**Rail-mounted inspection robot for coal conveyor galleries**

**Who needs it**
- State-owned coal mines, which buy by tender and test every stated figure at acceptance.
- Today people walk the galleries to find hot rollers, gas and spillage. The robot takes over these rounds.

**Track**
- It runs on the rail already hung there: I-beam I10 to GB/T 706 (100 mm high, flanges 68 mm wide with a 1:6 slope, web 4.5 mm).
- Only end stops and location tags may be added to the rail.
- Slopes to 18°, bends of 6 m radius, crests and dips of 4 m.

**Targets**
- 0.5 m/s, and it holds on the slope without power.
- Normal and thermal pictures: 360° round at 40°/s, 90° up and down at 30°/s.
- Gas, temperature, humidity and sound sensing; speech to people nearby; obstacle warning.
- 48 V on board, 130 W mean, 6 hours between charges, no trailing cable.
- 2.4 GHz radio link.
- Stop button on the robot, and automatic stopping at both rail ends.
- At most 140 kg without track.
- Moving parts stay within 325 mm of the rail's centre to each side and 850 mm below its top. Nothing stands above the rail.

**Environment**
- Firedamp and coal dust: IEC 60079, Group I.
- Wash-down and dripping water: IP65.

**Business**
- 120 robots a year.
- A premium product: approval and uptime count for more than price, but tenders are compared.
- The maker has a general machine, sheet-metal and welding shop with electronics assembly. Regular suppliers do castings, forgings, extrusions, gears, springs, plastics, rubber, printed parts and coatings.

The designer's answer:

**What the slope asks**

I estimate the robot at 119 kg. On 18° it pulls back with 119 × 9.81 × sin 18°, or about 360 N. I add an estimated 55 N for rolling and 40 N for gentle acceleration, so the drive must give 455 N on a dusty, perhaps wet rail.

**Gripping the web**

The simplest drive would power the wheels that carry the weight. Even with all four driven, their grip at a friction of 0.31 is 119 × 9.81 × cos 18° × 0.31 = 344 N, too little to climb. A rack would grip, but the mine forbids additions along the rail.

So two 125 mm wheels squeeze the web, one driven and one idle. Each sits midway on a hinged arm, with the hinge 100 mm to one side and a spring 100 mm to the other. The spring's 825 N thus becomes 1,650 N at the tyre. Driving one way unloads the drive arm by 71.5/100 of the traction, a loss that both arms share. At 455 N the pinch is still 1,650 − 0.36 × 455 = 1,486 N, which needs a friction of 0.31.

The motor is a bought 400 W servo with a 40:1 worm reducer. It gives 1.27 × 40 × 0.7 / 0.0625 = 569 N. For 0.5 m/s it turns at 3,056 rpm, 2% over its rated speed. Holding takes 360 × 0.0625 / 40 = 0.56 N m of the spring brake's 1.3.

The wheel overhangs its bearings, so the upper 6204 carries 1,650 × 75/47 = 2,630 N from the spring's pinch alone. The shafts are turned and ground from 42CrMo4. The arms are cut from 35 mm S235 plate, with both bores milled in one set-up so that wheel and hinge stay parallel.

**Staying on a curved rail**

Four coned 60 mm wheels run on the lower flange, 144 mm ahead of and behind the drive wheel. Sprung guide rollers bear on the flange edges at 186 mm. A 6 m bend moves each by 186² / 12,000 = 2.9 mm, inside its 3.5 mm of outward travel.

Four cam followers 1.5 mm under the rail stop the body from pitching. They stand right below the load wheels. Out at 186 mm, a 4 m crest would bring the rail down (186² − 144²) / 8,000 = 1.7 mm, and they would jam.

In a 4 m dip the rail sinks 144² / 8,000 = 2.6 mm between the load wheels. The bearing housings are cut back beneath it, which leaves 5 mm. Fall catches reach over the flange should a wheel fail.

**Containing an explosion**

A 400 W drive and its battery can't be made intrinsically safe, so they need a flameproof enclosure. Putting the cameras and sensors in one too would add thick windows and heavy shells at the end of the body. Instead they are bought with Ex ib I certificates and fed from three limited 12 V supplies. Battery, servo drive and control sit in one steel box, and the motor has its own steel can.

The box is welded from laser-cut S355, with walls of 5 mm and a 6 mm partition between battery and electronics. At 120 a year plate needs no pattern, and rings and pads can be welded all round while the plates are loose. Ribs cut the sides into bays of 106 mm at most. At the 1 MPa test a bay sees 0.5 × (106/5)² = 225 MPa, of 355. I put the partition at 250 MPa, and lids and ribs, which govern, at 290.

Each end lid has 14 M8 screws. The pressure inside the cord pushes with 258 × 146 = 37.7 kN, or 2.7 kN a screw. The lids lap 25 mm outside the cord as a flame path, so the frames are milled after welding. The end frames' screw holes are blind.

**Covers that can't hold a charge**

Group I allows 10,000 mm² of chargeable plastic, and a side cover has several times that. Nose, collar, side covers, antenna covers and tail pod are therefore of a dissipative polycarbonate blend with dissipative paint, earthed through their screws and a lead. Steel would hold no charge either, but it would screen the two radio antennas and the wireless charging receiver under the right side cover, and it would add weight.

The side covers are shallow, so they are vacuum formed with 3° of draft. The nose holds window, lamps and sensors in exact seats, so it is moulded with 1° of draft, as are collar, panel covers and pod. Those tools are heavy for 120 a year. I accept them for the repeatable seats.

**Turning the camera**

The head hangs under the nose, clear of the box, and pans and tilts. A spur drive would need a brake coil on an intrinsically safe supply. A single-start worm with a lead angle of 4° locks itself, so both axes use the same worm, 50-tooth bronze wheel and small gear motor. This gives 0.27 × 50 × 0.38 = 5.1 N m. I estimate 4.2 N m for panning on the slope while speeding up, and 3 N m for tilting. At 340 rpm the pan turns at 340 × 6 / 50 = 41°/s.

Pan housing and head shells are investment castings in steel, milled at seats and joints. That suits thin walls with many bosses at this volume.

**Leads and stopping**

Outside circuits, except the antennas', enter a terminal box on the roof through flameproof glands, with safe circuits and power on separate strips. The motor's leads hang free, so the arm can swing. A slip ring in the hollow pan spindle passes supply and Ethernet, and the tilt leads go through a hollow stub.

The stop button and two travel switches open two relays. These cut the drive's torque and the brake's current. Spring strikers trip the switches 88 mm ahead of the rubber buffers.

**Building and servicing**

The box is welded, machined, pressure tested and painted before wiring. Electronics go in from the front on three stacked plates and the battery from the rear on runners. The trolley's frame is bolted on with four M12 and then fitted with its wheels and arms. After that come shelf, camera, nose, pod and covers. The robot runs onto an open rail end, and the buffers follow.

A dead robot is first clamped to the web by two parking screws and roped by a towing eye. Only then are the drive springs slackened.

**Check against the brief**

- **Rail, bends, crests and dips:** met by geometry.
- **Climbing 18°:** met in force, 569 N against 455, or against 455 × 129 / 119 = 493 with a rail brake of 10 kg. That takes a friction of 493 / (1,650 − 0.36 × 493) = 0.335, which is to be tested on a dirty web. How long the motor can climb in its closed can without overheating is still to be worked out.
- **Speed:** 0.5 m/s is met only at 2% over the motor's rated speed; to be tested on a low battery.
- **Holding without power:** missed. While the tyres grip, the motor's brake holds with 0.56 N m of 1.3. If they slip, 119 kg runs down the gallery, so before release the robot must get a second, spring-applied brake that grips the rail itself, holds it on 18° without them and can be let off by hand once a dead robot is roped. At no more than 10 kg it leaves the drive enough force to climb. Its room among the trolley's wheels and its grip on a dusty, wet rail, against 129 × 9.81 × sin 18° = 391 N, are still to be worked out, and the model doesn't have it.
- **Pan:** 360° is met. The motor's rated speed gives 41°/s, only 2% over the target, so this is to be tested on a slope. The pan and tilt motors share 1.7 A, so on 18° they can't both speed up at once.
- **Tilt:** 30°/s and 90° down are met. 90° up is missed: under the body the head rises about 44° ahead and aside, and 8° astern. Before a tender is signed, the buyer must be asked whether that is enough, or whether a second pair of cameras should look up, at more mass, power and cost. The model has no such pair.
- **Normal and thermal pictures, sensing, speech, obstacle warning and radio:** fitted; radio range is to be tested.
- **Running time:** met on paper with a new battery, 48 × 20 / 130 = 7.4 hours. Once it holds less than 130 × 6 / 48 = 16.3 Ah, it must be replaced. The 130 W is a budget to be tested, with the rail brake held off. The battery charges without contact at a dock, so no cable trails. The model has only the receiver; the dock must still be designed for firedamp.
- **End stops and button:** fitted. Without the rail brake, I estimate 60 mm to stop downhill on a good web. At a friction of 0.31 it takes about 120 mm, so the buffers finish the stop. They are sized for full speed, 119 × 0.5² / 2 = 15 J. The rail brake's mass makes that 16 J, which squeezes them by 14 × √(129 / 119) = 14.6 mm instead of 14, inside the 16 mm that the strikers allow. That leaves 1.4 mm, and the rubber's stiffness is assumed, so the squeeze is to be measured; if it exceeds 16 mm, the strikers must be set further back.
- **Mass:** about 119 kg, and up to 129 kg with the rail brake. That is only 8% below the limit, so it is to be weighed. With 2 m of rail and buffers the set then comes to about 155 kg. Its specification states that figure, since hangers are chosen by it: the 145 kg of the set without the rail brake would be 10 kg too low. Before release the set is to be weighed with the rail brake, and the entry corrected to that.
- **Clearance:** met. On a straight rail the camera sweeps 273 mm to the side and reaches 731 mm below the rail's top. A 6 m bend adds about 8 mm and a 4 m dip about 20 mm, which makes 281 of 325 and 751 of 850. Nothing stands above the rail.
- **Group I:** to be tested and certified, including the rail brake, each cover's resistance to earth, and the heat of surfaces where coal dust settles, 150 °C at most.
- **IP65:** to be tested. Box, pod and camera are sealed. Nose and side covers are not. Most units beneath them are potted or IP67. Water reaches the gas sensor, climate probe, lamps and microphone too, so they are bought to IP65, as are the encoder, travel switches and two small junction boxes on the trolley.
- **Volume:** the processes suit 120 a year.
- **Cost:** not costed; the moulds are the main risk. Tools and parts must be priced before a tender.

design.py (build123d, millimetres) builds the pieces and their assembly, and ends with product, the parts list, where each made piece names the folder of its shop programs. Its other words: bodies: what moves as one, the first standing still; joins: how the copies of a body hold; joints: a tree, each at 0 in the pose drawn; stops: copies that meet at the end of a range; couples: gears, screws, belts and cables; followers: pushed along until they touch; springs: their two ends; cables: drawn only; order: each copy with the way it comes from, and how far; show: about six seconds of the product at work; stands: false if it is held, hung or bolted down; mounted: what a wall, door or bench holds; yearly: how many are made in a year; spec: the ratings, loads, sizes and flows of such a product; drives: what moves each axis; tools: tool points with their payload. Part 1 of 6:

FILE: design.py
"""Rail-hung flameproof inspection robot: trolley, three-chamber box, covers and pan-tilt camera."""

import math
from functools import cache

from build123d import *


# ---- Rail and end buffers. On the trolley, heights count from the rail's underside
RAIL_Z, RAIL_ENDS = 602, (-900, 1100)
RAIL_H, RAIL_W, RAIL_WEB, RAIL_FLANGE, RAIL_ROOT, RAIL_TOE, RAIL_SLOPE = 100, 68, 4.5, 7.6, 6.5, 3.3, 1 / 6  # I10, GB/T 706
BUFFER_W, BUFFER_Z, BUFFER_T, BUFFER_IN, BUFFER_CLAMP_Y = 180, (-24, 60), 12, 35, 18
BUMPER_D, BUMPER_L, BUMPER_Y, BUMPER_Z, BUMPER_GIVE = 30, 40, 41, 30, 16  # a pair takes the 15 J of full speed in 14 mm
STRIKER_D, STRIKER_L, STRIKER_PIN, STRIKER_STROKE = 16, 200, 10, 100  # it trips a travel switch 88 ahead of the bumpers; a stop takes 60 downhill

# ---- Side covers: (x, height over the badge's centre); depth counts outward from the rim
BADGE_Z = 384
COVER_DEPTH, COVER_WALL, COVER_DRAFT, COVER_EDGE, COVER_GAP = 44, 2.5, 3, 6, 1
UPPER_OUTLINE = [(-152, -39), (-139, -51), (105, -51), (140, -19), (332, -19), (345, -7), (345, 43), (334, 54), (271, 54), (255, 69), (120, 69), (109, 80),
                 (109, 138), (87, 160), (-20, 160), (-40, 140), (-40, 80), (-51, 69), (-140, 69), (-152, 57)]
VENT_STRIP, VENT_SUNK = [(70, -49), (279, -49), (319, -7), (70, -7)], 7
VENT_X, VENT_Z, VENT_W, VENT_H, VENT_PITCH = 152, -37, 21, 15, 45
BOSS_R, BOSS_TOP_R, BOSS_H, BADGE_R, BADGE_SUNK = 70, 57, 11, 46, 2
LOWER_OUTLINE = [(-148, -121), (-134, -136), (-112, -136), (-83, -168), (258, -168), (280, -148), (290, -128), (356, -128), (356, -87), (342, -72), (273, -72),
                 (254, -58), (47, -58), (20, -74), (-20, -74), (-47, -58), (-135, -58), (-148, -71)]
LOWER_CREASE, LOWER_BEVEL = -133, 40
HEEL_STRIP, HEEL_SUNK, HEEL_CREASE, HEEL_SLOT = [(240, -153), (340, -153), (354, -139), (354, -110), (240, -110)], 12, -141, (32, 4, 310, -134)  # slot: length, width, middle
UPPER_SCREWS = [(-70, 69, 90), (190, 69, 90), (345, 18, 0)]  # place on the outline, and the way the wall faces
LOWER_SCREWS = [(-70, -58, 90), (190, -58, 90), (356, -107, 0)]
COVER_SCREW_DEPTH, BRACKET_W, BRACKET_T, BRACKET_LEG = 20, 20, 3, 30

# ---- Nose and collar: corners as (x from the seam, half width, height over the badge's centre)
SEAM_X, SEAM_GAP, NOSE_WALL, NOSE_EDGE, COLLAR_L = -181, 4, 3, 7, 55
NOSE_TOP, NOSE_SHOULDER, NOSE_HIP, NOSE_FOOT = (0, 84, 152), (0, 160, 52), (0, 160, -118), (0, 131, -143)
CHEEK_HIGH, CHEEK_LOW, CHIN_CORNER = (-159, 157, 26), (-144, 157, -118), (-122, 129, -141)
DRAFT = 1  # of the mouldings
FACE_HIGH, FACE_TOP = (-186, 63, 41), (-181, 63, 99)
BROW_X, BROW_W, BROW_Z, BROW_CUT = -193, 126, (-32, 97), 14
WINDOW_Z, WINDOW_D, WINDOW_RING, WINDOW_X = 49, 66, 94, -197
WINDOW_GLASS, WINDOW_SEAT, WINDOW_SCREWS = (72, 8), 15, 83
LAMP_Y, LAMP_Z, LAMP_D, LAMP_L, LAMP_X, LAMP_LENS = 134, 84, 58, 48, -122, 38
FAIRING_L, FAIRING_END_D, FAIRING_SINK = 102, 40, 24
FAIRING_LAND = 1.2  # its tail ends so thick
LAMP_SCREW_R, LAMP_SCREW_SPREAD, LAMP_WAY = 20, 35, (46, 28, 50)  # the way for screws and cable under a fairing: both widths, and length
SONAR_Y, SONAR_Z, SONAR_BOSS, SONAR_X, SONAR_BOSS_L, SONAR_OUT, SONAR_L = 125, -79, 33, -181, 32, 30, 70
MIC_Z, MIC_D, MIC_X, MIC_L = -125, 30, -127, 47
PANEL_W, PANEL_H, PANEL_T, PANEL_CUT, PANEL_WALL, PANEL_Z, PANEL_X = 200, 98, 22, 7, 2.5, -87, -222
PANEL_SCREW_PITCH, PANEL_SCREW_DEPTH, PANEL_SHEET, PANEL_HOLES = 58, 11, 1.5, (64, 22)
PEDESTAL_W, PEDESTAL_Z, PEDESTAL_L = 108, (-106, -54), 72
NOTCH_W, NOTCH_X, NOTCH_LEAN = 242, -123, 3  # the mould's halves shut on each other along the notch
NOSE_ROOT, SEAT_ROOT = 1.5, 1  # radii of the inside corners between walls, and at the glass's seat
SPIGOT_L, NOSE_SCREW_X, NOSE_SCREW_Y, NOSE_SCREW_Z = 17, -9, 55, -92
COLLAR_SCREWS, COLLAR_OPENING, COLLAR_CABLES, COLLAR_GROMMET = (276, 110), (250, (-140, 26)), [(-109, 95), (64, 118)], 12
COLLAR_CORNER = 4  # radius of the opening's corners
TAB_W, TAB_T, TAB_REACH, TAB_H, TAB_EYE = 4.8, 0.5, 11, 8, (8, 4.3)  # the flat plugs of the nose's earth lead
SHELF_Z, SHELF_T, SHELF_W, SHELF_BACK_H, GUSSET = 249, 4, 246, 155, (150, 120)
GAS_XY, GAS_D, GAS_H, GAS_FLUTES = (-263, -92), 58, 43, 8
PROBE_XY, PROBE_D = (-150, -100), 28
SPEAKER_XY, SPEAKER_SCREWS, JUNCTION_XY, JUNCTION_SCREWS = (-255, 84), 62, (-165, 0), 100

POD_DEPTH, POD_FOOT_W, POD_FOOT_Z, POD_FOOT_T, POD_PANEL_Z = 38, 96, -120, 24, -100
POD_ROOM, POD_MIDDLE, POD_RIM, POD_WINGS = (156, 116, 72), 11, 7, (240, 120, 4)
POD_STOP, POD_ALARM, POD_SONAR, POD_ENTRY, STOP_L = (0, 20), (50, 20), (-50, 20), (-12, 42), 46
POD_BUTTON_HOLE, POD_GLAND_HOLE = 22.5, 12.3

# ---- Flameproof box: heights count from its underside
BOX_Z, BOX_X, BOX_W, BOX_H, BOX_WALL, PARTITION_T, ROOF_T = 192, (-90, 370), 320, 252, 5, 6, 5
BOX_STEP, BOX_RAMP, BOX_BEND = 44, (228, 283), 6
FRAME_T, LID_T, LID_W, LID_H, LID_LAP, LID_EDGE = 16, 7, 312, 200, 31, 10  # flame path 25 wide, outside the cord
FRAME_SCALLOP, FRAME_RIM, FRAME_BOSS, FRAME_THREAD, FRAME_FLOOR = 8, 7, 17, 11, 3  # the floor is what a blind hole leaves
CORD_D, CORD_GROOVE, CORD_OUT = 3, (4, 2.3), 4
PARTITION_X, RIB_X, RIB_OPEN_W, RIB_OPEN_Z, RIB_COPE = 135, (28, 243), 242, (39, 213), 18
SILL_Z, SILL_L, SILL_T, LEDGE_X, LEDGE_W, LEDGE_T = 77, 55, 4, 335, 24, 3  # what the battery's runners lie on
DECK_Z, DUCT_Z, DUCTS = 209, (217, 241), [(-124, -68), (-48, 8)]  # the leads' way over the battery
HATCH_X, HATCH_Y, HATCH_L, HATCH_W, HATCH_T = 271, -58, 198, 204, 10  # the terminal box, beside the motor
TERMINAL_ROOM, TERMINAL_WALL, ENTRY_H = (140, 146, 58), 4, 26  # a spanner swings between roof and hatch frame
FRONT_ENTRIES, REAR_ENTRIES, SIDE_ENTRIES = [-96], [-4, -52, -112], [281]  # trunk; motor, encoder, tail; charger
STUD_D, STUD_L, STUD_PATTERN, EARTH_XY = 14, 21, (220, 100), [(308, -64), (340, 135)]
RING_D, RING_L, GLAND_THREAD, GLAND_L = 30, 10, 20, 24  # M20 x 1.5 entries
RING_SEAT, RING_SPIGOT, ENTRY_PAD_W, ENTRY_HOLE = 25, (24.8, 3.5), 32, 21  # a lone entry has a ring, and close ones share a pad
TWIN_PITCH, WALL_PAD, COUPLER_PAD = 34, (104, 148), (-31, 135)
DUCT_X, DUCT_BUSHINGS, CHARGE_BUSHING = 220, [-112, -80, -36, -4], (275, -50)  # through the roof
ISOLATOR_XZ, ISOLATOR = (328, 144), (50, 40)
LUG_X, DIODE_LUG, DIODE_OUT, DIODE_SCREWS, DIODES = 330, (51, 52, 8), 37, 30, (25, 12)  # the charge diodes, SOT-227, and their heat's way into the wall
STRIP, STRIP_SCREWS, STRIP_X, STRIP_Y = (102, 22, 26), 86, 283, (-94, -22)  # safe circuits and power, 50 apart
ROOF_BOX, ROOF_BOX_XY, ROOF_SOCKETS, ROOF_SOCKET_Y = (102, 44, 28), (-22, -122), (-29, 0, 29), 13
PAD_D, PAD_H = 30, 16  # trolley to box, four M12
BATTERY, BATTERY_PAD, CLAMP_BAR, RUNNER, RUNNER_Y = (196, 200, 122), (180, 22, 3), (238, 22, 4), (220, 20, 3), 60
PLATE_W, PLATE_H, PLATE_T, PLATE_NOTCH, PLATE_GAPS = 238, 118, 2, (21, 64), (80, 50)
POWER_UNITS = {"Servo drive": [-52], "Contactor": [24], "Converter": [78]}  # places along each plate
CONTROL_UNITS, BOARD_AT = {"Radio switch": [-56]}, (38, 0)
SAFE_UNITS = {"Ethernet isolator": [-85], "Bus isolator": [-51], "Switch isolator": [-17], "Barrier": [17, 51, 85]}
UNIT_W = {"Servo drive": 76, "Contactor": 56, "Converter": 40, "Radio switch": 50, **dict.fromkeys(SAFE_UNITS, 30)}
UNIT_SCREWS = {"Servo drive": 92, "Contactor": 70, "Converter": 92, "Radio switch": 96, **dict.fromkeys(SAFE_UNITS, 96)}
UNIT_H = {"Servo drive": 42, "Contactor": 44, "Converter": 36, "Radio switch": 26, "Speaker": 28, "Junction box": 40, **dict.fromkeys(SAFE_UNITS, 42)}
SOCKET, PLUG_H = (12, 10, 5), 7  # keyed sockets of the units, and plugs on the boards
SOCKETS = {"Servo drive": [(26, -24), (-14, -2), (0, 26), (24, 26), (24, 2), (-20, -26)], "Contactor": [(14, -14), (-14, -14), (0, 16)], "Converter": [(0, -8), (0, -28), (0, 26)],
           "Radio switch": [(12, 20), (-2, 0), (-14, 32), (-14, 16)], **dict.fromkeys(SAFE_UNITS, [(0, -24), (0, 24)]), "Speaker": [(0, 0)],
           "Junction box": [(x, y) for x in (-16, 0, 16) for y in (-33, -11, 11, 33)]}
BOARD_PLUGS = {"supply": (52, 22), "contactor": (52, 0), "drive": (52, -22), "brake": (32, -35), "radio": (-52, 22), "barrier": (-52, -14)}
BOARD_W, BOARD_H, BOARD_T, BOARD_EDGE, BOARD_LIFT = 120, 90, 1.6, 5, 8
CHARGER_X, CHARGER_Z, CHARGER_PLATE, CHARGER_WINDOW, CHARGER_SCREWS = 35, 247, (110, 70, 5), (76, 42), (96, 50)  # under the right hump

# ---- Trolley: u runs from the drive wheels toward either end
TROLLEY_X, BASE_L, BASE_W, BASE_T = 40, 246, 176, 8
UPRIGHT_Y, UPRIGHT_T, UPRIGHT_U, UPRIGHT_TOP, UPRIGHT_KNEE = 42, 10, (78, 215), 64, ((122, -66), (175, -36))
LIFT_AT, LIFT_D, LIFT_R, PARK_AT, PARK_TIP = (94, 74), 16, 16, (104, 55), 18  # ears for a hoist's shackles, and the parking screws
LEG_HOLES, LEG_HOLE_D = [(97, -108), (97, -78)], 18  # they lighten the leg
WEB_U, WEB_T, WEB_H, TOW_H = 112, 6, 110, 89
LOAD_U, LOAD_D, LOAD_Y, LOAD_W, LOAD_HUB, SPACER_L = 144, 60, 14, 22, 48, 6
LIMIT_D, LIMIT_GAP = 32, 1.5  # right under the load wheels, so that a crest or a dip keeps the gap
GUIDE_U, GUIDE_Z, GUIDE_D, GUIDE_W, GUIDE_CROWN, FORK, FORK_ENDS, FORK_SLOT, FORK_PLAY = 186, 1, 32, 8, 0.3, (36, 20), (-9, 29), (9, 20), 0.4
PILLAR_PITCH, PILLAR_L, BRIDGE_T, GUIDE_OUT, GUIDE_IN = 40, 56, 5, 3.5, 4  # a bend of 5 m moves each roller 3.5
GUIDE_SPRING = dict(wire=1.6, outer=15, active_coils=7, free_length=43, fitted_length=29)  # 55 N
CATCH_T, CATCH_GAP, CATCH_SIDE, CATCH_SCREWS, TOP_SCREWS = 6, 7, 9, (18, 50), (125, 180)
WHEEL_D, WHEEL_W, WHEEL_HUB, WHEEL_CROWN = 125, 30, 109, 0.4
ARM_Z, ARM_T, ARM_R, ARM_BACK, ARM_REACH, HINGE_OUT, HINGE_R = -3, 35, 65, 25.5, 100, 9, 18
ARM_LUG, ARM_SCREW_R, ARM_SWING, HINGE_D, BUSH_D, BUSH_FLANGE, LUG_T = (-6, 8), 35, 1.5, 16, 22, 2, 10
CLAMP_Z, SEAT_T, CLAMP_ROD = 10, 4, 130
# The arm doubles the spring's 825 N: 168 kg on a tyre, and 2,630 N on the upper 6204, which lasts 24,000 h so. At the arm's full swing it bears half its static rating
CLAMP_SPRING = dict(wire=5, outer=35, active_coils=6, free_length=76, fitted_length=55)
HOUSING_D, HOUSING_L, REDUCER_PCD, REDUCER_SPIGOT = 90, 39, 75, 60  # the face of a size 40 worm reducer
HOUSING_WAIST, HOUSING_RELIEF = (58, -15, -31), 5  # diameter, from, to; and room for the rail in a dip
SHAFT_D, SHAFT_SPAN, REDUCER_BORE, REDUCER_W, REDUCER_CENTRES, REDUCER_NOSE, REDUCER_RATIO = 20, 33, 18, 72, 40, 72, 40
ENCODER_BORE, ENCODER_PCD, ENCODER_PLATE_T = 12, 48, 6
CAN_SQUARE, CAN_RODS, CAN_D, CAN_BORE, CAN_L, CAN_FLANGE, CAN_SPIGOT, CAN_GLANDS = 92, 74, 90, 83, 188, 12, 13, 34
MOTOR_PILOT, MOTOR_PILOT_L, MOTOR_PCD, MOTOR_SHAFT, MOTOR_L = 50, 3, 70, 14, 145  # 60 frame servo motor
GUARD_T, GUARD_H, GUARD_WRAP, GUARD_FOOT, GUARD_TOP_T, GUARD_SCREW_ANGLE, GUARD_SCREW_Z = 2, 74, 204, 120, 4, 22, (10, 28)
CAP_D, CAP_TOP_D, CAP_H, CAP_SCREWS, CAP_SUNK = 100, 84, 15, 70, 7
CAP_STEP, CAP_ROOM = 20, (56, 4)  # from so far off its axis the cap is stepped down, for the rail's upper flange in a dip; and its room for the wheel's screw
HOOD_X, HOOD_Y, HOOD_R, HOOD_Z, HOOD_T, HOOD_TOP_T = (-195, -85), (58, 155), 35, -13, 2, 4
HOOD_SCREW_X, HOOD_SCREW_Z = -132, (28, 50)
GRIP_X, GRIP_Z, GRIP_SCREWS, GRIP, BOND_Z = -154, 0, 14, (10, 22, 10), 55  # a cable grip and an earth point on the hood
READER_XY, READER, READER_SCREWS = (-159, -86), (78, 94, 22), (44, 68)
HOOD_WINDOW = (54, 52, 8)  # under the reader, it lightens the hood
SWITCH_Y, SWITCH_Z, SWITCH_NOSE, SWITCH_OUT, SWITCH_STROKE = 76, 43, 12, 18, 6.5
SWITCH_BRACKET_X, SWITCH_BRACKET_Y, SWITCH_FLANGE, EYE_XY, SPLICE_XY, SPLICE_SCREWS = (153, 236), (40, 116), 36, (200, -104), (172, -82), 46

# ---- Pan-tilt camera. Both axes share one worm drive, whose depths count from the pads that carry its bracket
PAN_X, PAN_Z, TILT_AHEAD, TILT_DROP, TILT_POSE = -257, 174, 113, 50, 40
CAMERA_FLANGE, CAMERA_FLANGE_T, CAMERA_PCD, NECK_PCD = 90, 8, 100, 46  # four M8 on a circle of 100
NECK_D, SLEEVE_D, SLEEVE_H, SLEEVE_PCD = 60, 80, 30, 64
PAN_BOX_X, PAN_BOX_W, PAN_BOX_H, PAN_BOX_CUT, PAN_LID_T = (-46, 83), 168, 100, 14, 3
PAN_WALL, PAN_SIDE, PAN_ROOF, PAN_PAD = 3, 5, 4, 14
GASKET, GASKET_SET, RING_SET = 2, 1.3, 1.6  # foam gaskets as cut and as squeezed, and the windows' 2 mm O-rings as squeezed
PAN_LID_SCREWS, PAN_LID_BOSS, PAN_LID_LAND = [(-39, -75), (-39, 75), (77, -58), (77, 58), (77, 0)], 12, 7
PAN_BOARD_X, PAN_BOARD_W, PAN_BOARD_HOLES, PAN_BOARD_LIFT, SLIP_PCD = (-34, 66), 110, [(-29, -50), (-29, 50), (61, -50), (61, 50)], 50, 35
PAN_PLUGS = {"slip ring": (32, 0), "pan motor": (12, -46), "pan home": (-15, -47), "camera": (-12, 47), "tilt motor": (12, 42), "tilt home": (32, 47)}
CHEEK_R, CHEEK_L, CHEEK_T, CHEEK_FLOOR, CHEEK_RIM, CHEEK_LAND, CHEEK_COVER_T = 42, 178, 18, 5, 10, 6, 2
CHEEK_SCREWS, CHEEK_DOWELS, CHEEK_CABLE = [(90, -30), (90, 30), (155, -30), (155, 30)], [(90, 0), (155, 0)], (122, 0)
DRUM_R, DRUM_W, DRUM_EDGE, SNOUT_R, SNOUT_L, EYE_Y, EAR_X, EAR_Y, EAR_W, EAR_H = 60, 166, 8, 41, 134, 40, 118, 45, 11, 10
SNOUT_RIM, SNOUT_RIM_L = 5, 6
HEAD_WALL, HEAD_SIDE, HEAD_FRONT, HEAD_PAD, TIE_R, TIE_ANGLE, TIE_SEAT = 3, 4, 6, 62, 47, 140, 73
HEAD_DOWELS, HEAD_DOWEL, HEAD_RIB, TIE_SHORT = [(-56, 0), (131, 0)], (3, 10), 7, 0.2
BEZEL_D, BEZEL_H, BEZEL_OPEN, BEZEL_SEAT, BEZEL_DEPTH, BEZEL_PCD, PORT_D = 78, 14, 56, 60, 9.6, 69, 52
GRILLE_T, GRILLE_CELL, GRILLE_BAR, GERMANIUM_T = 1.5, 20, 2, 3
HEAD_LAMP_X, HEAD_LAMP_D, HEAD_LAMP_L, ZOOM_SCREWS = 106, 36, 44, [(58, -14), (58, 14), (90, -14), (90, 14)]
MODULE, TEETH, WORM_D, WORM_CENTRES, WORM_DEPTH, WORM_L, BACKLASH = 1, 50, 14, 32.06, 23, 18, 0.05
GEAR_SEAT, GEAR_L, GEAR_W, GEAR_D, GEAR_BORE, GEAR_TURN, FLAG_GAP, FLAG_T = 5, 23, 8, 53.2, 15, 33, 6, 1
PILOT_D, PILOT_PLAY, PILOT_L, WORM_BASE, WORM_BASE_R, WORM_SCREWS = 48, 0.08, 8, 4, 41, [(-35, 0), (24, -27), (8, 46)]
FLAG_TAB = (4, 1.2)  # the keyway of a DIN 5406 lock washer
WORM_LUG, BUSH_LUG, WORM_BUSH, HOME_Y, HOME_HOLES, HOME_DEPTH = (-30, -21), (12, 16), (6, 10), -34, 16, 29.5
GEARED_X, GEARED_WALL, GEARED_D, GEARED_L, GEARED_FLANGE, GEARED_HOLES, GEARED_PILOT, GEARED_SHAFT = 33, 4, 28, 44, (32, 4), 25, 16, 4  # the gear motor
COUPLING_D, COUPLING_X, COUPLING_HUB, SHAFT_FLAT = 12, (17, 30.5), 5.5, 0.5
KEEPER_T, KEEPER_SCREW = 1.5, 10.5
STUB_SCREWS, STUB_PILOT, STUB_BORE, SEAL = 22, 14, 11, (30, 42, 7)

PRESS, RING_PRESS = 0.02, 0.01  # holes for dowels, and seats of outer rings (M7), are so much under size

# ---- Sizes that follow from these
BOX_TOP, LID_Z = BOX_Z + BOX_H, BOX_Z + (BOX_H + BOX_STEP) / 2
BOX_IN = (BOX_X[0] + FRAME_T, BOX_X[1] - FRAME_T)
BASE_Z = BOX_TOP + PAD_H
UPRIGHT_OUT = UPRIGHT_Y + UPRIGHT_T
WHEEL_Y = (RAIL_WEB + WHEEL_D) / 2
PAD_PATTERN = (2 * ARM_REACH, 2 * (WHEEL_Y + HINGE_OUT))  # a key reaches the front screws through the hinge lugs
WHEEL_SEAT = (RAIL_H - WHEEL_W) / 2 - ARM_Z
SHELF_BACK = BOX_X[0] - LID_T - STUD_L
TILT_X, TILT_Z = PAN_X - TILT_AHEAD, PAN_Z - TILT_DROP
LEAD_ANGLE = math.degrees(math.atan(MODULE / WORM_D))
WORM_LEAD = round(math.pi * MODULE / math.cos(math.radians(LEAD_ANGLE)), 2)


# ======== Sketches and features that many pieces share
UP, DOWN = (Align.CENTER, Align.CENTER, Align.MIN), (Align.CENTER, Align.CENTER, Align.MAX)
PITCH = {3: 0.5, 4: 0.7, 5: 0.8, 6: 1, 8: 1.25, 10: 1.5, 12: 1.75, 16: 2}
CLEAR = {3: 3.4, 4: 4.5, 5: 5.5, 6: 6.6, 8: 9, 10: 11, 12: 13.5}
CLINCH = {3: 4.2, 4: 5.4, 5: 6.4}  # holes for self-clinching nuts
X, Y, Z, ORIGIN = Vector(1, 0, 0), Vector(0, 1, 0), Vector(0, 0, 1), (0, 0, 0)
CUT, LEAD_IN, EDGE_BREAK = Mode.SUBTRACT, 0.5, 0.5


def sin(a):
    return math.sin(math.radians(a))


def cos(a):
    return math.cos(math.radians(a))


def face_at(origin, normal, x_dir=None):
    """A work plane at origin that faces along normal."""
    return Plane(origin=origin, z_dir=normal, x_dir=x_dir or (Y if abs(Vector(normal).normalized().X) > 0.9 else X))


def level(z):
    return Plane.XY.offset(z)


def at_z(spots, z):
    return [(a, b, z) for a, b in spots]


def at_x(spots, x):
    return [(x, a, b) for a, b in spots]


def ring_of(d, count, start=0, x=0, y=0):
    return [(x + d / 2 * cos(start + k * 360 / count), y + d / 2 * sin(start + k * 360 / count)) for k in range(count)]


def corners_of(w, h, x=0, y=0):
    return [(x + i * w / 2, y + j * h / 2) for i in (-1, 1) for j in (-1, 1)]


def outline(*corners, on=Plane.XY):
    """A polygon; a third number rounds that corner."""
    with BuildSketch(on) as sketch:
        with BuildLine():
            Polyline(*[c[:2] for c in corners], close=True)
        make_face()
        for x, y, *radius in corners:
            if radius and radius[0]:
                fillet(sketch.vertices().sort_by_distance((x, y, 0))[0], radius[0])
    return sketch.sketch


def oblong(w, h, r, x=0, y=0, on=Plane.XY):
    with BuildSketch(on) as sketch, Locations((x, y)):
        RectangleRounded(w, h, r)
    return sketch.sketch


def octagon(w, h, cut, on=Plane.XY):
    a, b = w / 2, h / 2
    return outline((a, cut - b), (a, b - cut), (a - cut, b), (cut - a, b), (-a, b - cut), (-a, cut - b), (cut - a, -b), (a - cut, -b), on=on)


def half_section(*corners):
    """Half the section of a turned piece, as (diameter, z); a third number chamfers that corner."""
    points, spots = [Vector(d / 2, z) for d, z, *_ in corners], []
    for k, (here, corner) in enumerate(zip(points, corners)):
        sides = (points[k - 1], points[(k + 1) % len(points)]) if len(corner) > 2 else ()
        spots += [here + (other - here).normalized() * corner[2] for other in sides] or [here]
    return outline(*[(p.X, p.Y) for p in spots], on=Plane.XZ)


def ring_section(bore, d, length, edge=0.3):
    return half_section((bore, 0, edge), (d, 0, edge), (d, length, edge), (bore, length, edge))


def bent_section(path, t, r):
    """Sheet bent along a path of (x, z): the metal lies to its left, with inside radius r."""
    points, near, far = [Vector(*p) for p in path], [], []
    for k, here in enumerate(points):
        a = (here - points[k - 1]).normalized() if k else None
        b = (points[k + 1] - here).normalized() if k + 1 < len(points) else None
        a, b = a or b, b or a
        spot, turn = here + Z.cross(a + b) * (t / (1 + a.dot(b))), a.cross(b).Z
        near.append((here.X, here.Y, r + t if turn > 0.01 else r if turn < -0.01 else 0))
        far.append((spot.X, spot.Y, r if turn > 0.01 else r + t if turn < -0.01 else 0))
    return outline(*near, *far[::-1], on=Plane.XZ)


def drill(spots, out, d, depth):
    """Round holes, from spots on a face whose normal is out."""
    with Locations(*[face_at(p, out) for p in spots]):
        Cylinder(d / 2, depth, align=DOWN, mode=CUT)


def tap(spots, out, m, depth):
    """Blind threads; the core hole goes two pitches deeper."""
    drill(spots, out, m, depth)
    drill(spots, out, round(m - PITCH[m], 1), depth + 2 * PITCH[m])


def bore(spots, out, d, depth):
    """Seats, with a lead-in."""
    drill(spots, out, d, depth)
    with Locations(*[face_at(p, out) for p in spots]):
        Cone(d / 2, d / 2 + LEAD_IN, LEAD_IN, align=DOWN, mode=CUT)


def countersink(spots, out, m, depth):
    """Holes for ISO 10642 screws."""
    drill(spots, out, CLEAR[m], depth)
    with Locations(*[face_at(p, out) for p in spots]):
        Cone(m / 2, 1.12 * m, 0.62 * m, align=DOWN, mode=CUT)


def post(spots, out, d, height):
    """Round bosses that stand on spots."""
    with Locations(*[face_at(p, out) for p in spots]):
        Cylinder(d / 2, height, align=UP)


def block(xs, ys, zs, mode=Mode.ADD):
    with Locations((sum(xs) / 2, sum(ys) / 2, sum(zs) / 2)):
        Box(abs(xs[1] - xs[0]), abs(ys[1] - ys[0]), abs(zs[1] - zs[0]), mode=mode)


def both(size):
    return -size / 2, size / 2


def rim_at(piece, z):
    """The outline of a piece's flat face at that height."""
    return piece.faces().filter_by(Plane.XY).sort_by(lambda face: abs(face.center().Z - z))[0].outer_wire().edges()


def keyseat(d, z, width, length, depth):
    """A DIN 6885 keyseat on the +x side of a shaft along z."""
    with BuildSketch(face_at((d / 2 - depth, 0, z), X, Z)) as seat:
        SlotOverall(length, width)
    extrude(seat.sketch, depth + 1, mode=CUT)


def mirrored(piece, about):
    with BuildPart() as other:
        add(piece.mirror(about))
    return other.part


# ======== Side covers: vacuum-formed shells. The rim lies on z = 0, and z points outward
def shell_outline(corners, inset, z):
    """A cover's outline at depth z, less its draft and the inset, with rounded corners."""
    by, points, moved = inset + z * math.tan(math.radians(COVER_DRAFT)), [Vector(*c) for c in corners], []
    for k, here in enumerate(points):
        a, b = (here - points[k - 1]).normalized(), (points[(k + 1) % len(points)] - here).normalized()
        spot = here + Z.cross(a + b) * (by / (1 + a.dot(b)))
        moved.append((spot.X, spot.Y, COVER_EDGE + 4 - by if a.cross(b).Z > 0 else 2 + by))
    return outline(*moved, on=level(z))


def shell_block(corners, depth, inset, skirt, bevel=None):
    with BuildPart() as body:
        loft([shell_outline(corners, inset, -skirt), shell_outline(corners, inset, depth - inset)], ruled=True)
        if bevel:
            split(bisect_by=bevel.offset(-inset), keep=Keep.BOTTOM)
        crown = body.faces().filter_by(lambda f: f.normal_at().Z > 0.5)
        fillet([e for f in crown for e in f.edges() if e.center().Z > 1], COVER_EDGE - inset)
    return body.part


@cache
def upper_cover_body(inset=0, skirt=0):
    """The upper cover as a solid; inset by the wall, it is the room inside."""
    top = COVER_DEPTH + BOSS_H - 0.9 * inset
    boss = half_section((0, -skirt), (2 * (BOSS_R + 2 - inset + skirt / 11), -skirt), (2 * (BOSS_R - 2 - inset), COVER_DEPTH + 2 - inset / 2), (2 * (BOSS_TOP_R - inset / 3), top),
                        (2 * (BADGE_R + 3 + inset / 3), top), (2 * (BADGE_R + inset / 3), top - BADGE_SUNK), (0, top - BADGE_SUNK))
    with BuildPart() as body:
        revolve(boss, Axis.Z)
        fillet(body.edges().filter_by(GeomType.CIRCLE).filter_by(lambda e: e.center().Z > 1 and e.radius > BADGE_R + 6), COVER_EDGE + 2 - inset)
        add(shell_block(UPPER_OUTLINE, COVER_DEPTH, inset, skirt))
        add(shell_block(VENT_STRIP, COVER_DEPTH - VENT_SUNK, inset, skirt))
    return body.part


@cache
def lower_cover_body(inset=0, skirt=0):
    """The lower cover as a solid: bevelled below, with a sunk strip under its rear end."""
    with BuildPart() as body:
        for corners, depth, crease in ((LOWER_OUTLINE, COVER_DEPTH, LOWER_CREASE), (HEEL_STRIP, COVER_DEPTH - HEEL_SUNK, HEEL_CREASE)):
            add(shell_block(corners, depth, inset, skirt, face_at((0, crease, depth), (0, -sin(LOWER_BEVEL), cos(LOWER_BEVEL)))))
    return body.part


def cover_seats(screws):
    """Where the screw heads bear on a cover's drafted wall; each plane's x points to the box."""
    walls = [(Vector(x, y), Vector(cos(a), sin(a))) for x, y, a in screws]
    return [face_at(spot + (Z * cos(COVER_DRAFT) - out * sin(COVER_DRAFT)) * COVER_SCREW_DEPTH, out * cos(COVER_DRAFT) + Z * sin(COVER_DRAFT), out * sin(COVER_DRAFT) - Z * cos(COVER_DRAFT))
            for spot, out in walls]


def vent_slots():
    starts = [VENT_X + k * VENT_PITCH for k in range(3)]
    return [[(x, VENT_Z), (x + VENT_W, VENT_Z), (x + VENT_W + VENT_H, VENT_Z + VENT_H), (x + VENT_H, VENT_Z + VENT_H)] for x in starts]


@cache
def make_upper_cover_left():
    with BuildPart() as cover:
        add(upper_cover_body())
        add(upper_cover_body(COVER_WALL, 5), mode=CUT)
        for slot in vent_slots():
            extrude(outline(*[(*c, 2.2) for c in slot], on=level(COVER_DEPTH - VENT_SUNK + 0.5)), COVER_WALL + 1, dir=-Z, mode=CUT)
        for seat in cover_seats(UPPER_SCREWS):
            drill([seat.offset(1).origin], seat.z_dir, CLEAR[5], COVER_WALL + 2)
    return cover.part


@cache
def make_lower_cover_left():
    with BuildPart() as cover:
        add(lower_cover_body())
        add(lower_cover_body(COVER_WALL, 5), mode=CUT)
        with BuildSketch(level(COVER_DEPTH - HEEL_SUNK)), Locations(HEEL_SLOT[2:]):
            SlotOverall(*HEEL_SLOT[:2])
        extrude(amount=-COVER_WALL - 1, mode=CUT)
        for seat in cover_seats(LOWER_SCREWS):
            drill([seat.offset(1).origin], seat.z_dir, CLEAR[5], COVER_WALL + 2)
    return cover.part


def make_upper_cover_right():
    return mirrored(make_upper_cover_left(), Plane.YZ)


def make_lower_cover_right():
    return mirrored(make_lower_cover_left(), Plane.YZ)


BRACKET_CORNER = (COVER_SCREW_DEPTH * cos(COVER_DRAFT) + COVER_GAP - COVER_WALL * sin(COVER_DRAFT)) / cos(COVER_DRAFT)
BRACKET_PATH = [(BRACKET_CORNER - BRACKET_LEG * sin(COVER_DRAFT), -BRACKET_LEG * cos(COVER_DRAFT)), (BRACKET_CORNER, 0), (BRACKET_CORNER - BRACKET_LEG, 0)]


def make_cover_bracket():
    """Its foot is welded to the box, and its flange follows the cover's draft. The origin is the screw's hole"""
    with BuildPart() as bracket:
        extrude(bent_section(BRACKET_PATH, BRACKET_T, BRACKET_T), BRACKET_W / 2, both=True)
        drill([ORIGIN], Z, CLINCH[5], BRACKET_T)
    return bracket.part


# ======== Nose and collar are moulded, and draw along x. Their origin lies in the seam
def facet(a, b, c):
    """The plane through three corners, facing out of the nose."""
    a, b, c = Vector(a), Vector(b), Vector(c)
    normal = (b - a).cross(c - a).normalized()
    return Plane(origin=a, z_dir=normal if normal.dot(a - Vector(-60, 0, 0)) > 0 else -normal)


def across(corner):
    x, y, z = corner
    return x, -y, z


ROOF, SHOULDER, FLANK = facet(NOSE_TOP, across(NOSE_TOP), FACE_TOP), facet(NOSE_SHOULDER, NOSE_TOP, CHEEK_HIGH), facet(NOSE_SHOULDER, NOSE_HIP, CHEEK_HIGH)
SLOPE, SEAT_WALL, GLUE_GAP = math.tan(math.radians(DRAFT)), 4, 0.1


def seam_section(x, inset=0):
    """The octagon of the seam, on a plane across x."""
    half = [c[1:] for c in (NOSE_FOOT, NOSE_HIP, NOSE_SHOULDER, NOSE_TOP)]
    with BuildSketch(Plane.YZ.offset(x)) as section:
        Polygon(*half, *[(-y, z) for y, z in half[::-1]], align=None)
        fillet(section.vertices(), NOSE_EDGE)
        if inset:
            offset(amount=-inset)
    return section.sketch


@cache
def nose_body(inset=0, back=0):
    """The faceted nose as a solid, up to x = back."""
    sides = [SHOULDER, FLANK, facet(NOSE_HIP, NOSE_FOOT, CHEEK_LOW), facet(CHEEK_HIGH, CHEEK_LOW, FACE_HIGH), facet(CHEEK_HIGH, FACE_HIGH, FACE_TOP)]
    middle = [ROOF, facet(NOSE_FOOT, across(NOSE_FOOT), CHIN_CORNER), facet(CHEEK_LOW, CHIN_CORNER, across(CHIN_CORNER)), facet(FACE_HIGH, across(FACE_HIGH), FACE_TOP)]
    others = [Plane(origin=across(p.origin), z_dir=across(p.z_dir)) for p in sides]
    with BuildPart() as body:
        block((FACE_HIGH[0] + NOSE_EDGE, 20), both(2 * NOSE_HIP[1]), (NOSE_FOOT[2], NOSE_TOP[2] + 20))
        for plane in sides + others + middle:
            split(bisect_by=plane.offset(-NOSE_EDGE), keep=Keep.BOTTOM)
        offset(amount=NOSE_EDGE - inset, kind=Kind.ARC)
        split(bisect_by=Plane.YZ.offset(back), keep=Keep.BOTTOM)
    return body.part


def brow(inset=0):
    """The raised shield round the window."""
    low, high, wide, cut = BROW_Z[0] + inset, BROW_Z[1] - inset, BROW_W / 2 - inset, BROW_CUT - inset / 2
    with BuildPart() as shield:
        extrude(outline((cut - wide, low, 5), (wide - cut, low, 5), (wide, low + 2 * cut, 5), (wide, high, 8), (-wide, high, 8), (-wide, low + 2 * cut, 5), on=Plane.YZ.offset(BROW_X + inset)), 26, dir=X, taper=-DRAFT)
        fillet(shield.faces().sort_by(Axis.X)[0].edges(), 4.5 - inset)
    return shield.part


def pedestal(inset=0):
    """It carries the front panel."""
    front = Plane.YZ.offset(PANEL_X + (SEAT_WALL if inset else 0))
    with BuildPart() as part:
        extrude(oblong(PEDESTAL_W - 2 * inset, PEDESTAL_Z[1] - PEDESTAL_Z[0] - 2 * inset, 5 - inset, 0, sum(PEDESTAL_Z) / 2, front), PEDESTAL_L, dir=X, taper=-DRAFT)
        fillet(part.faces().sort_by(Axis.X)[0].edges(), NOSE_ROOT + NOSE_WALL - inset)
    return part.part


def shelf_notch():
    """The opening under the shelf; all its sides lean out toward the seam."""
    with BuildPart() as notch:
        with BuildSketch(Plane.YZ.offset(NOTCH_X)), Locations((0, NOSE_FOOT[2])):
            Rectangle(NOTCH_W, 4 * NOSE_WALL, align=(Align.CENTER, Align.MIN))
        extrude(amount=NOSE_WALL - NOTCH_X, taper=-NOTCH_LEAN)
        fillet(notch.faces().sort_by(Axis.X)[0].edges().filter_by(Axis.Z), NOSE_WALL)
    return notch.part


def drafted(spots, out, d, height, way=1, mode=Mode.ADD):
    """Round bosses or recesses that grow by the draft as they rise from spots; with way -1 they shrink."""
    with Locations(*[face_at(p, out) for p in spots]):
        Cone(d / 2, d / 2 + way * SLOPE * height, height, align=UP, mode=mode)


def on_facet(plane, point, along):
    """Where a line through a point meets a facet."""
    return Vector(point) + along * ((plane.origin - Vector(point)).dot(plane.z_dir) / along.dot(plane.z_dir))


def nose_seats():
    """Where the four screws that hold the nose on the collar bear; each plane's x points to the seam."""
    right = [(on_facet(ROOF, (NOSE_SCREW_X, NOSE_SCREW_Y, 0), Z), ROOF.z_dir), (on_facet(FLANK, (NOSE_SCREW_X, 0, NOSE_SCREW_Z), Y), FLANK.z_dir)]
    return [face_at(p, n, X - n * n.X) for point, normal in right for p, n in ((Vector(across(point)), Vector(across(normal))), (point, normal))]


LAMPS, SONARS = [(s * LAMP_Y, LAMP_Z) for s in (-1, 1)], [(s * SONAR_Y, SONAR_Z) for s in (-1, 1)]
LAMP_HOLES = [(LAMP_SCREW_R * cos(LAMP_SCREW_SPREAD), s * LAMP_SCREW_R * sin(LAMP_SCREW_SPREAD)) for s in (-1, 1)]
LAMP_SEATS = [face_at((LAMP_X, s * LAMP_Y, LAMP_Z), -X, (0, -s * SHOULDER.z_dir.Y, -SHOULDER.z_dir.Z)) for s in (-1, 1)]
WINDOW_HOLES = ring_of(WINDOW_SCREWS, 3, 270, 0, WINDOW_Z)


@cache
def nose_room():
    """The inside of the nose, with the notch for the shelf."""
    seat, rim = WINDOW_X + NOSE_WALL, WINDOW_X + WINDOW_SEAT
    with BuildPart() as room:
        add([nose_body(NOSE_WALL, 3), brow(NOSE_WALL), pedestal(NOSE_WALL)])
        drafted([(seat, 0, WINDOW_Z)], X, WINDOW_RING - 2 * NOSE_WALL, 6)
        drafted([(rim, 0, WINDOW_Z)], -X, WINDOW_GLASS[0] + 4, rim - seat, mode=CUT)  # the glass's seat
        fillet(room.edges().filter_by_position(Axis.X, seat - 0.01, seat + 0.01), SEAT_ROOT)
        drafted(at_x(WINDOW_HOLES, rim), -X, 8, rim - seat, mode=CUT)
        drafted([(seat, 0, WINDOW_Z)], X, WINDOW_GLASS[0] + 0.4, rim - seat)
        fillet(room.edges(Select.LAST).sort_by(Axis.X)[0], SEAT_ROOT)
        with BuildSketch(Plane.YZ.offset(SONAR_X + SEAT_WALL)), Locations(*SONARS):  # the sonars' nuts are held captive
            RegularPolygon(12.2, 6, major_radius=False)
        extrude(amount=SONAR_BOSS_L, taper=-DRAFT)
        drafted(at_x(LAMPS, LAMP_X + SEAT_WALL), -X, LAMP_D + 2 * NOSE_WALL, 70, mode=CUT)
        fillet(room.edges(Select.NEW).filter_by(lambda e: e.center().X < LAMP_X), NOSE_ROOT)
        drafted([(MIC_X + SEAT_WALL, 0, MIC_Z)], -X, MIC_D + 2 * NOSE_WALL, 50, mode=CUT)
        fillet(room.edges(Select.NEW).filter_by(lambda e: e.center().X < MIC_X), NOSE_ROOT)
        add(shelf_notch())
    return room.part


@cache
def nose_moulding():
    with BuildPart() as nose:
        add(nose_body())
        add([brow(), pedestal()])
        fillet(nose.edges(Select.NEW), NOSE_ROOT)
        drafted(at_x(SONARS, SONAR_X), X, SONAR_BOSS, SONAR_BOSS_L)
        fillet(nose.edges(Select.NEW), NOSE_ROOT)
        drafted([(WINDOW_X, 0, WINDOW_Z)], X, WINDOW_RING, 8)
        fillet(nose.edges().filter_by(GeomType.CIRCLE).filter_by(lambda e: abs(e.center().X - WINDOW_X) < 0.01), 3)
        add(nose_room(), mode=CUT)
        drill([(WINDOW_X, 0, WINDOW_Z)], -X, WINDOW_D, NOSE_WALL)
        drill(at_x(WINDOW_HOLES, WINDOW_X + WINDOW_SEAT), X, 4, WINDOW_SEAT - NOSE_WALL)  # inserts
        drafted(at_x(SONARS, SONAR_X + SEAT_WALL), -X, 18.5, SEAT_WALL, mode=CUT)
        drafted(at_x(LAMPS, LAMP_X + SEAT_WALL), -X, LAMP_D + 2 * GLUE_GAP, 70, mode=CUT)
        for seat in LAMP_SEATS:
            with Locations(face_at(seat.from_local_coords((12, 0, -SEAT_WALL)), X)):
                Cone(LAMP_WAY[0] / 2, LAMP_WAY[1] / 2, LAMP_WAY[2], align=UP, mode=CUT)
        drafted([(MIC_X, 0, MIC_Z)], -X, MIC_D + 0.4, 50, mode=CUT)
        drafted([(MIC_X + SEAT_WALL, 0, MIC_Z)], -X, 12.5, SEAT_WALL, mode=CUT)
        drill(at_x(corners_of(*PANEL_HOLES, 0, PANEL_Z), PANEL_X), -X, CLEAR[4], SEAT_WALL)
    return nose.part


def make_nose():
    with BuildPart() as nose:
        add(nose_moulding())
        drill([(PANEL_X, 0, PANEL_Z)], -X, 8.5, SEAT_WALL)
        for seat in nose_seats():
            drill([seat.offset(1).origin], seat.z_dir, CLEAR[3], NOSE_WALL + 2)
    return nose.part


def fairing_cone(inset=0):
    with BuildPart() as cone:
        with BuildSketch(level(-SEAT_WALL)):
            Circle(LAMP_D / 2 - inset)
        with BuildSketch(level(-FAIRING_L)), Locations((FAIRING_SINK, 0)):
            Circle(FAIRING_END_D / 2 - inset)
        loft()
    return cone.part


def make_lamp_fairing():
    """The lamp stands along z on its front wall; behind that it lies on the nose's shoulder."""
    seat = LAMP_SEATS[1]
    point, normal = seat.to_local_coords(SHOULDER.offset(GLUE_GAP).origin), seat.to_local_coords(seat.origin + SHOULDER.z_dir)
    land = Plane(origin=point - X * FAIRING_LAND, z_dir=normal)
    with BuildPart() as fairing:
        add(fairing_cone())
        split(bisect_by=land, keep=Keep.TOP)
        extrude(fairing.faces().filter_by(land), FAIRING_LAND, dir=X)
        add(fairing_cone(NOSE_WALL), mode=CUT)
        post([ORIGIN], -Z, LAMP_D, SEAT_WALL)
        drill(at_z(LAMP_HOLES, 0), Z, CLEAR[4], SEAT_WALL)
        drill([ORIGIN], Z, 8, SEAT_WALL)
    return fairing.part


COLLAR_HOLES, COLLAR_BACK, COLLAR_SLACK = corners_of(*COLLAR_SCREWS, 0, LID_Z - BADGE_Z), SEAM_GAP + COLLAR_L, 0.4
PROBE_SPOT = (PROBE_XY[0] - SEAM_X, PROBE_XY[1], NOSE_FOOT[2])


@cache
def collar_body(inset=0):
    """A band, and the spigot that goes into the nose."""
    with BuildPart() as body:
        add(nose_body(NOSE_WALL + COLLAR_SLACK + inset, SEAM_GAP + inset))
        split(bisect_by=Plane.YZ.offset(-SPIGOT_L), keep=Keep.TOP)
        loft([seam_section(SEAM_GAP + inset, inset + SLOPE * (COLLAR_L - inset)), seam_section(COLLAR_BACK, inset)])
    return body.part


@cache
def collar_moulding():
    with BuildPart() as collar:
        add(collar_body())
        add(collar_body(NOSE_WALL), mode=CUT)
        for seat in nose_seats():  # pads for inserts
            with BuildSketch(seat.offset(-2 * NOSE_WALL)), Locations((-3, 0)):
                Trapezoid(13, 18, 88, rotation=-90)
            extrude(amount=-2)
        split(bisect_by=Plane.YZ.offset(-SPIGOT_L), keep=Keep.TOP)
    return collar.part


def make_collar():
    with BuildPart() as collar:
        add(collar_moulding())
        for seat in nose_seats():
            drill([seat.origin], seat.z_dir, 4, 3 * NOSE_WALL)
        drill([PROBE_SPOT], -Z, 17, NOSE_WALL + 1)
    return collar.part


def make_collar_back():
    """Glued into the collar; z points to the box, and y is up"""
    with BuildPart() as back:
        extrude(Plane.YZ.to_local_coords(seam_section(0, NOSE_WALL + GLUE_GAP)), NOSE_WALL, dir=Z)
        block(both(COLLAR_OPENING[0]), COLLAR_OPENING[1], (0, NOSE_WALL), CUT)
        fillet(back.edges(Select.LAST).filter_by(Axis.Z).group_by(Axis.Y)[-1], COLLAR_CORNER)
        drill(at_z(COLLAR_HOLES, 0), -Z, CLEAR[4], NOSE_WALL)
        drill(at_z(COLLAR_CABLES, 0), -Z, COLLAR_GROMMET, NOSE_WALL)
    return back.part


# ======== Tail pod and antenna panels
def pod_plan(inset, z=0):
    return oblong(POD_ROOM[0] - 2 * inset, POD_ROOM[1] - 2 * inset, 12 - inset, 0, POD_MIDDLE, level(z))


def foot_plan(inset, z, top, root=0):
    """The foot's outline, from its lower end up to y = top."""
    side, low = POD_FOOT_W / 2 - inset, POD_FOOT_Z + inset
    return outline((-side, low, 10 - inset), (side, low, 10 - inset), (side, top, root), (-side, top, root), on=level(z))


POD_GLAND_SEAT = face_at((SLOPE * (POD_ENTRY[1] - STUD_L) - POD_ROOM[0] / 2, *POD_ENTRY), (-cos(DRAFT), 0, sin(DRAFT)))


@cache
def pod_rooms():
    """The insides of the pod and of its foot."""
    lean, floor = SLOPE * STUD_L, POD_MIDDLE - POD_ROOM[1] / 2
    with BuildPart() as rooms:
        for plan, depth in ((foot_plan(NOSE_WALL - lean, 0, floor + lean, NOSE_WALL), POD_DEPTH), (pod_plan(NOSE_WALL - lean), POD_ROOM[2])):
            extrude(plan, depth - NOSE_WALL, taper=DRAFT)
            fillet(rooms.faces().sort_by(Axis.Z)[-1].edges(), NOSE_ROOT)
    return rooms.part

def pod_block(plan, low, high):
    """The mould parts at the wings' underside, and the walls lean in both ways from there."""
    with BuildPart() as body:
        extrude(plan, high - STUD_L, taper=DRAFT)
        extrude(-plan.face(), STUD_L - low, taper=DRAFT)
    return body.part


@cache
def pod_moulding():
    depth, (width, height, t) = POD_ROOM[2], POD_WINGS
    with BuildPart() as pod:
        add(pod_block(pod_plan(0, STUD_L), GASKET_SET, depth))
        chamfer(pod.faces().sort_by(Axis.Z)[-1].edges(), 2)
        extrude(oblong(width, height, 10, on=level(STUD_L)), t)
        flat_edges = pod.edges().filter_by(Plane.XY).filter_by_position(Axis.Z, STUD_L - 0.01, STUD_L + t + 0.01)
        fillet(flat_edges.filter_by(lambda e: abs(e.center().X) < POD_ROOM[0] / 2 + 0.01 and abs(e.center().Y) < height / 2 - 0.01), NOSE_ROOT)  # the wings' roots
        add(pod_block(foot_plan(0, STUD_L, POD_MIDDLE), POD_DEPTH - POD_FOOT_T, POD_DEPTH))
        fillet(pod.edges(Select.NEW), NOSE_ROOT)
        add(pod_rooms(), mode=CUT)
        drill(at_z(corners_of(*STUD_PATTERN), STUD_L), -Z, CLEAR[6], t)
        drill(at_z([POD_ALARM], depth), Z, POD_BUTTON_HOLE, NOSE_WALL)
        drill(at_z([POD_SONAR], depth), Z, 18.5, NOSE_WALL)
        drill(at_z(corners_of(*PANEL_HOLES, 0, POD_PANEL_Z), POD_DEPTH), Z, CLEAR[4], NOSE_WALL)
        drill([(0, POD_PANEL_Z, POD_DEPTH)], Z, 8.5, NOSE_WALL)
    return pod.part


def make_tail_pod():
    """It stands along z on the rear lid's studs, which set the squeeze of its gasket; y is up. The foot under it is open behind"""
    with BuildPart() as pod:
        add(pod_moulding())
        drill([(*POD_STOP, POD_ROOM[2])], Z, POD_BUTTON_HOLE, NOSE_WALL)
        drill([POD_GLAND_SEAT.offset(1).origin], POD_GLAND_SEAT.z_dir, POD_GLAND_HOLE, NOSE_WALL + 2)
    return pod.part


def make_pod_gasket():
    """It sticks to the lid, and the pod's wall stands on its middle."""
    with BuildPart() as gasket:
        extrude(pod_plan((NOSE_WALL - POD_RIM) / 2), GASKET)
        extrude(pod_plan((NOSE_WALL + POD_RIM) / 2), GASKET, mode=CUT)
    return gasket.part


PANEL_SEATS = [face_at((s * PANEL_W / 2, t * PANEL_SCREW_PITCH / 2, PANEL_SCREW_DEPTH), X * s) for s in (-1, 1) for t in (-1, 1)]
PANEL_IN, PANEL_DIMPLE = PANEL_W / 2 - PANEL_WALL - 0.2, (24, PANEL_H / 2 - 10)
PANEL_FLANGE = PANEL_H - 2 * (PANEL_WALL + PANEL_CUT) + 1
PANEL_PATH = [(-PANEL_IN, 16), (-PANEL_IN, 0), (PANEL_IN, 0), (PANEL_IN, 16)]


@cache
def panel_body(inset=0):
    grow = 2 * (SLOPE * (PANEL_SCREW_DEPTH - 4) - inset)
    with BuildPart() as body:
        with BuildSketch() as plan:
            add(octagon(PANEL_W + grow, PANEL_H + grow, PANEL_CUT - 0.6 * inset))
            fillet(plan.vertices(), 6 - inset)
        extrude(amount=PANEL_T - inset, taper=DRAFT)
        chamfer(body.faces().sort_by(Axis.Z)[-1].edges(), 3 - 0.6 * inset)
    return body.part


def make_panel_cover():
    with BuildPart() as cover:
        add(panel_body())
        add(panel_body(PANEL_WALL), mode=CUT)
        for seat in PANEL_SEATS:
            with Locations(seat.offset(0.5)):
                CounterSinkHole(CLEAR[3] / 2, 3.9, PANEL_WALL + 1.5, counter_sink_angle=90)
        drill([(*PANEL_DIMPLE, PANEL_T)], Z, 3, 1)
    return cover.part


def make_panel_back():
    with BuildPart() as back:
        extrude(bent_section(PANEL_PATH, PANEL_SHEET, PANEL_SHEET), PANEL_FLANGE / 2, both=True)
        extrude(oblong(2 * (PANEL_IN - PANEL_CUT), PANEL_H - 2 * PANEL_WALL - 0.6, 3), PANEL_SHEET)
        for seat in PANEL_SEATS:
            drill([seat.origin], seat.z_dir, CLINCH[3], PANEL_WALL + PANEL_SHEET + 1)
        drill(at_z(corners_of(*PANEL_HOLES), 0), -Z, CLINCH[4], PANEL_SHEET)
        drill([ORIGIN], -Z, 8, PANEL_SHEET)
    return back.part


# ======== The shelf in the nose, which carries camera and sensors. Its origin lies level with its underside, at the robot's x = 0
SHELF_PATH = [(SEAM_X + NOTCH_X + 1, 0), (SHELF_BACK, 0), (SHELF_BACK, SHELF_BACK_H)]
CAMERA_HOLES = ring_of(CAMERA_PCD, 4, 45)
SHELF_STUDS = corners_of(*STUD_PATTERN, 0, LID_Z - SHELF_Z)
SPEAKER_HOLES = ring_of(SPEAKER_SCREWS, 2, 0, *SPEAKER_XY)
JUNCTION_HOLES = ring_of(JUNCTION_SCREWS, 2, 90, *JUNCTION_XY)


def make_nose_shelf():
    middle = LID_Z - SHELF_Z
    with BuildPart() as shelf:
        extrude(bent_section(SHELF_PATH, SHELF_T, SHELF_T), SHELF_W / 2, both=True)
        extrude(oblong(COLLAR_SCREWS[0] + 20, 2 * (SHELF_BACK_H - middle), 5, 0, middle, Plane.YZ.offset(SHELF_BACK)), SHELF_T, dir=-X)
        extrude(oblong(194, 100, 15, 0, middle, Plane.YZ.offset(SHELF_BACK)), SHELF_T, dir=-X, mode=CUT)
        extrude(oblong(32, 30, 4, SHELF_PATH[0][0]), SHELF_T, mode=CUT)  # room for the microphone's nut
        drill(at_x(SHELF_STUDS, SHELF_BACK), X, CLEAR[6], SHELF_T)
        drill(at_x(corners_of(*COLLAR_SCREWS, 0, middle), SHELF_BACK), X, 4, SHELF_T)
        drill(at_z(ring_of(CAMERA_PCD, 4, 45, PAN_X), 0), -Z, CLEAR[8], SHELF_T)
        drill([(PAN_X, 0, 0), (*GAS_XY, 0)], -Z, 30.5, SHELF_T)
        drill([(*PROBE_XY, 0)], -Z, 12.5, SHELF_T)
        drill(at_z([SPEAKER_XY, *ring_of(26, 6, 0, *SPEAKER_XY)], 0), -Z, 8.5, SHELF_T)
        drill(at_z(SPEAKER_HOLES + JUNCTION_HOLES, 0), -Z, 4, SHELF_T)
    return shelf.part


def make_shelf_gusset():
    run, rise = GUSSET
    with BuildPart() as gusset:
        extrude(outline((-8, 0), (0, 8), (0, rise), (-10, rise), (-run, 10), (-run, 0)), SHELF_T, dir=Z)
        extrude(outline((-20, 20, 6), (-20, rise - 32, 6), (44 - run, 20, 6)), SHELF_T, dir=Z, mode=CUT)
    return gusset.part


def make_gas_guard():
    """A fluted cup: it screws on the gas head, M30 x 1.5, and holds its filter."""
    with BuildPart() as guard:
        revolve(half_section((30, GAS_H), (GAS_D, GAS_H, 1), (GAS_D, 0, 1.5), (46, 0, 0.5), (46, 4), (42, 4), (42, GAS_H - 12), (30, GAS_H - 12)), Axis.Z)
        drill(at_z(ring_of(GAS_D + 6, GAS_FLUTES), 0), -Z, 12, GAS_H - 13)
    return guard.part


# ======== Flameproof box: a weldment of plate, with chambers for electronics and battery, and a terminal box on its roof
# Ribs keep it elastic in the test of 1 MPa: its panels reach 210 MPa, the partition 250, lids and ribs 290, of 355
FLOOR_PATH = [(BOX_X[0], BOX_STEP), (BOX_X[0], 0), (BOX_RAMP[0], 0), (BOX_RAMP[1], BOX_STEP), (BOX_IN[1], BOX_STEP)]
BOX_CLEAR, BOX_CEILING = BOX_W - 2 * BOX_WALL, BOX_H - ROOF_T
TWIN_HOLES, ROOF_BUSHINGS = ring_of(TWIN_PITCH, 2, 180), [(DUCT_X, y) for y in DUCT_BUSHINGS]
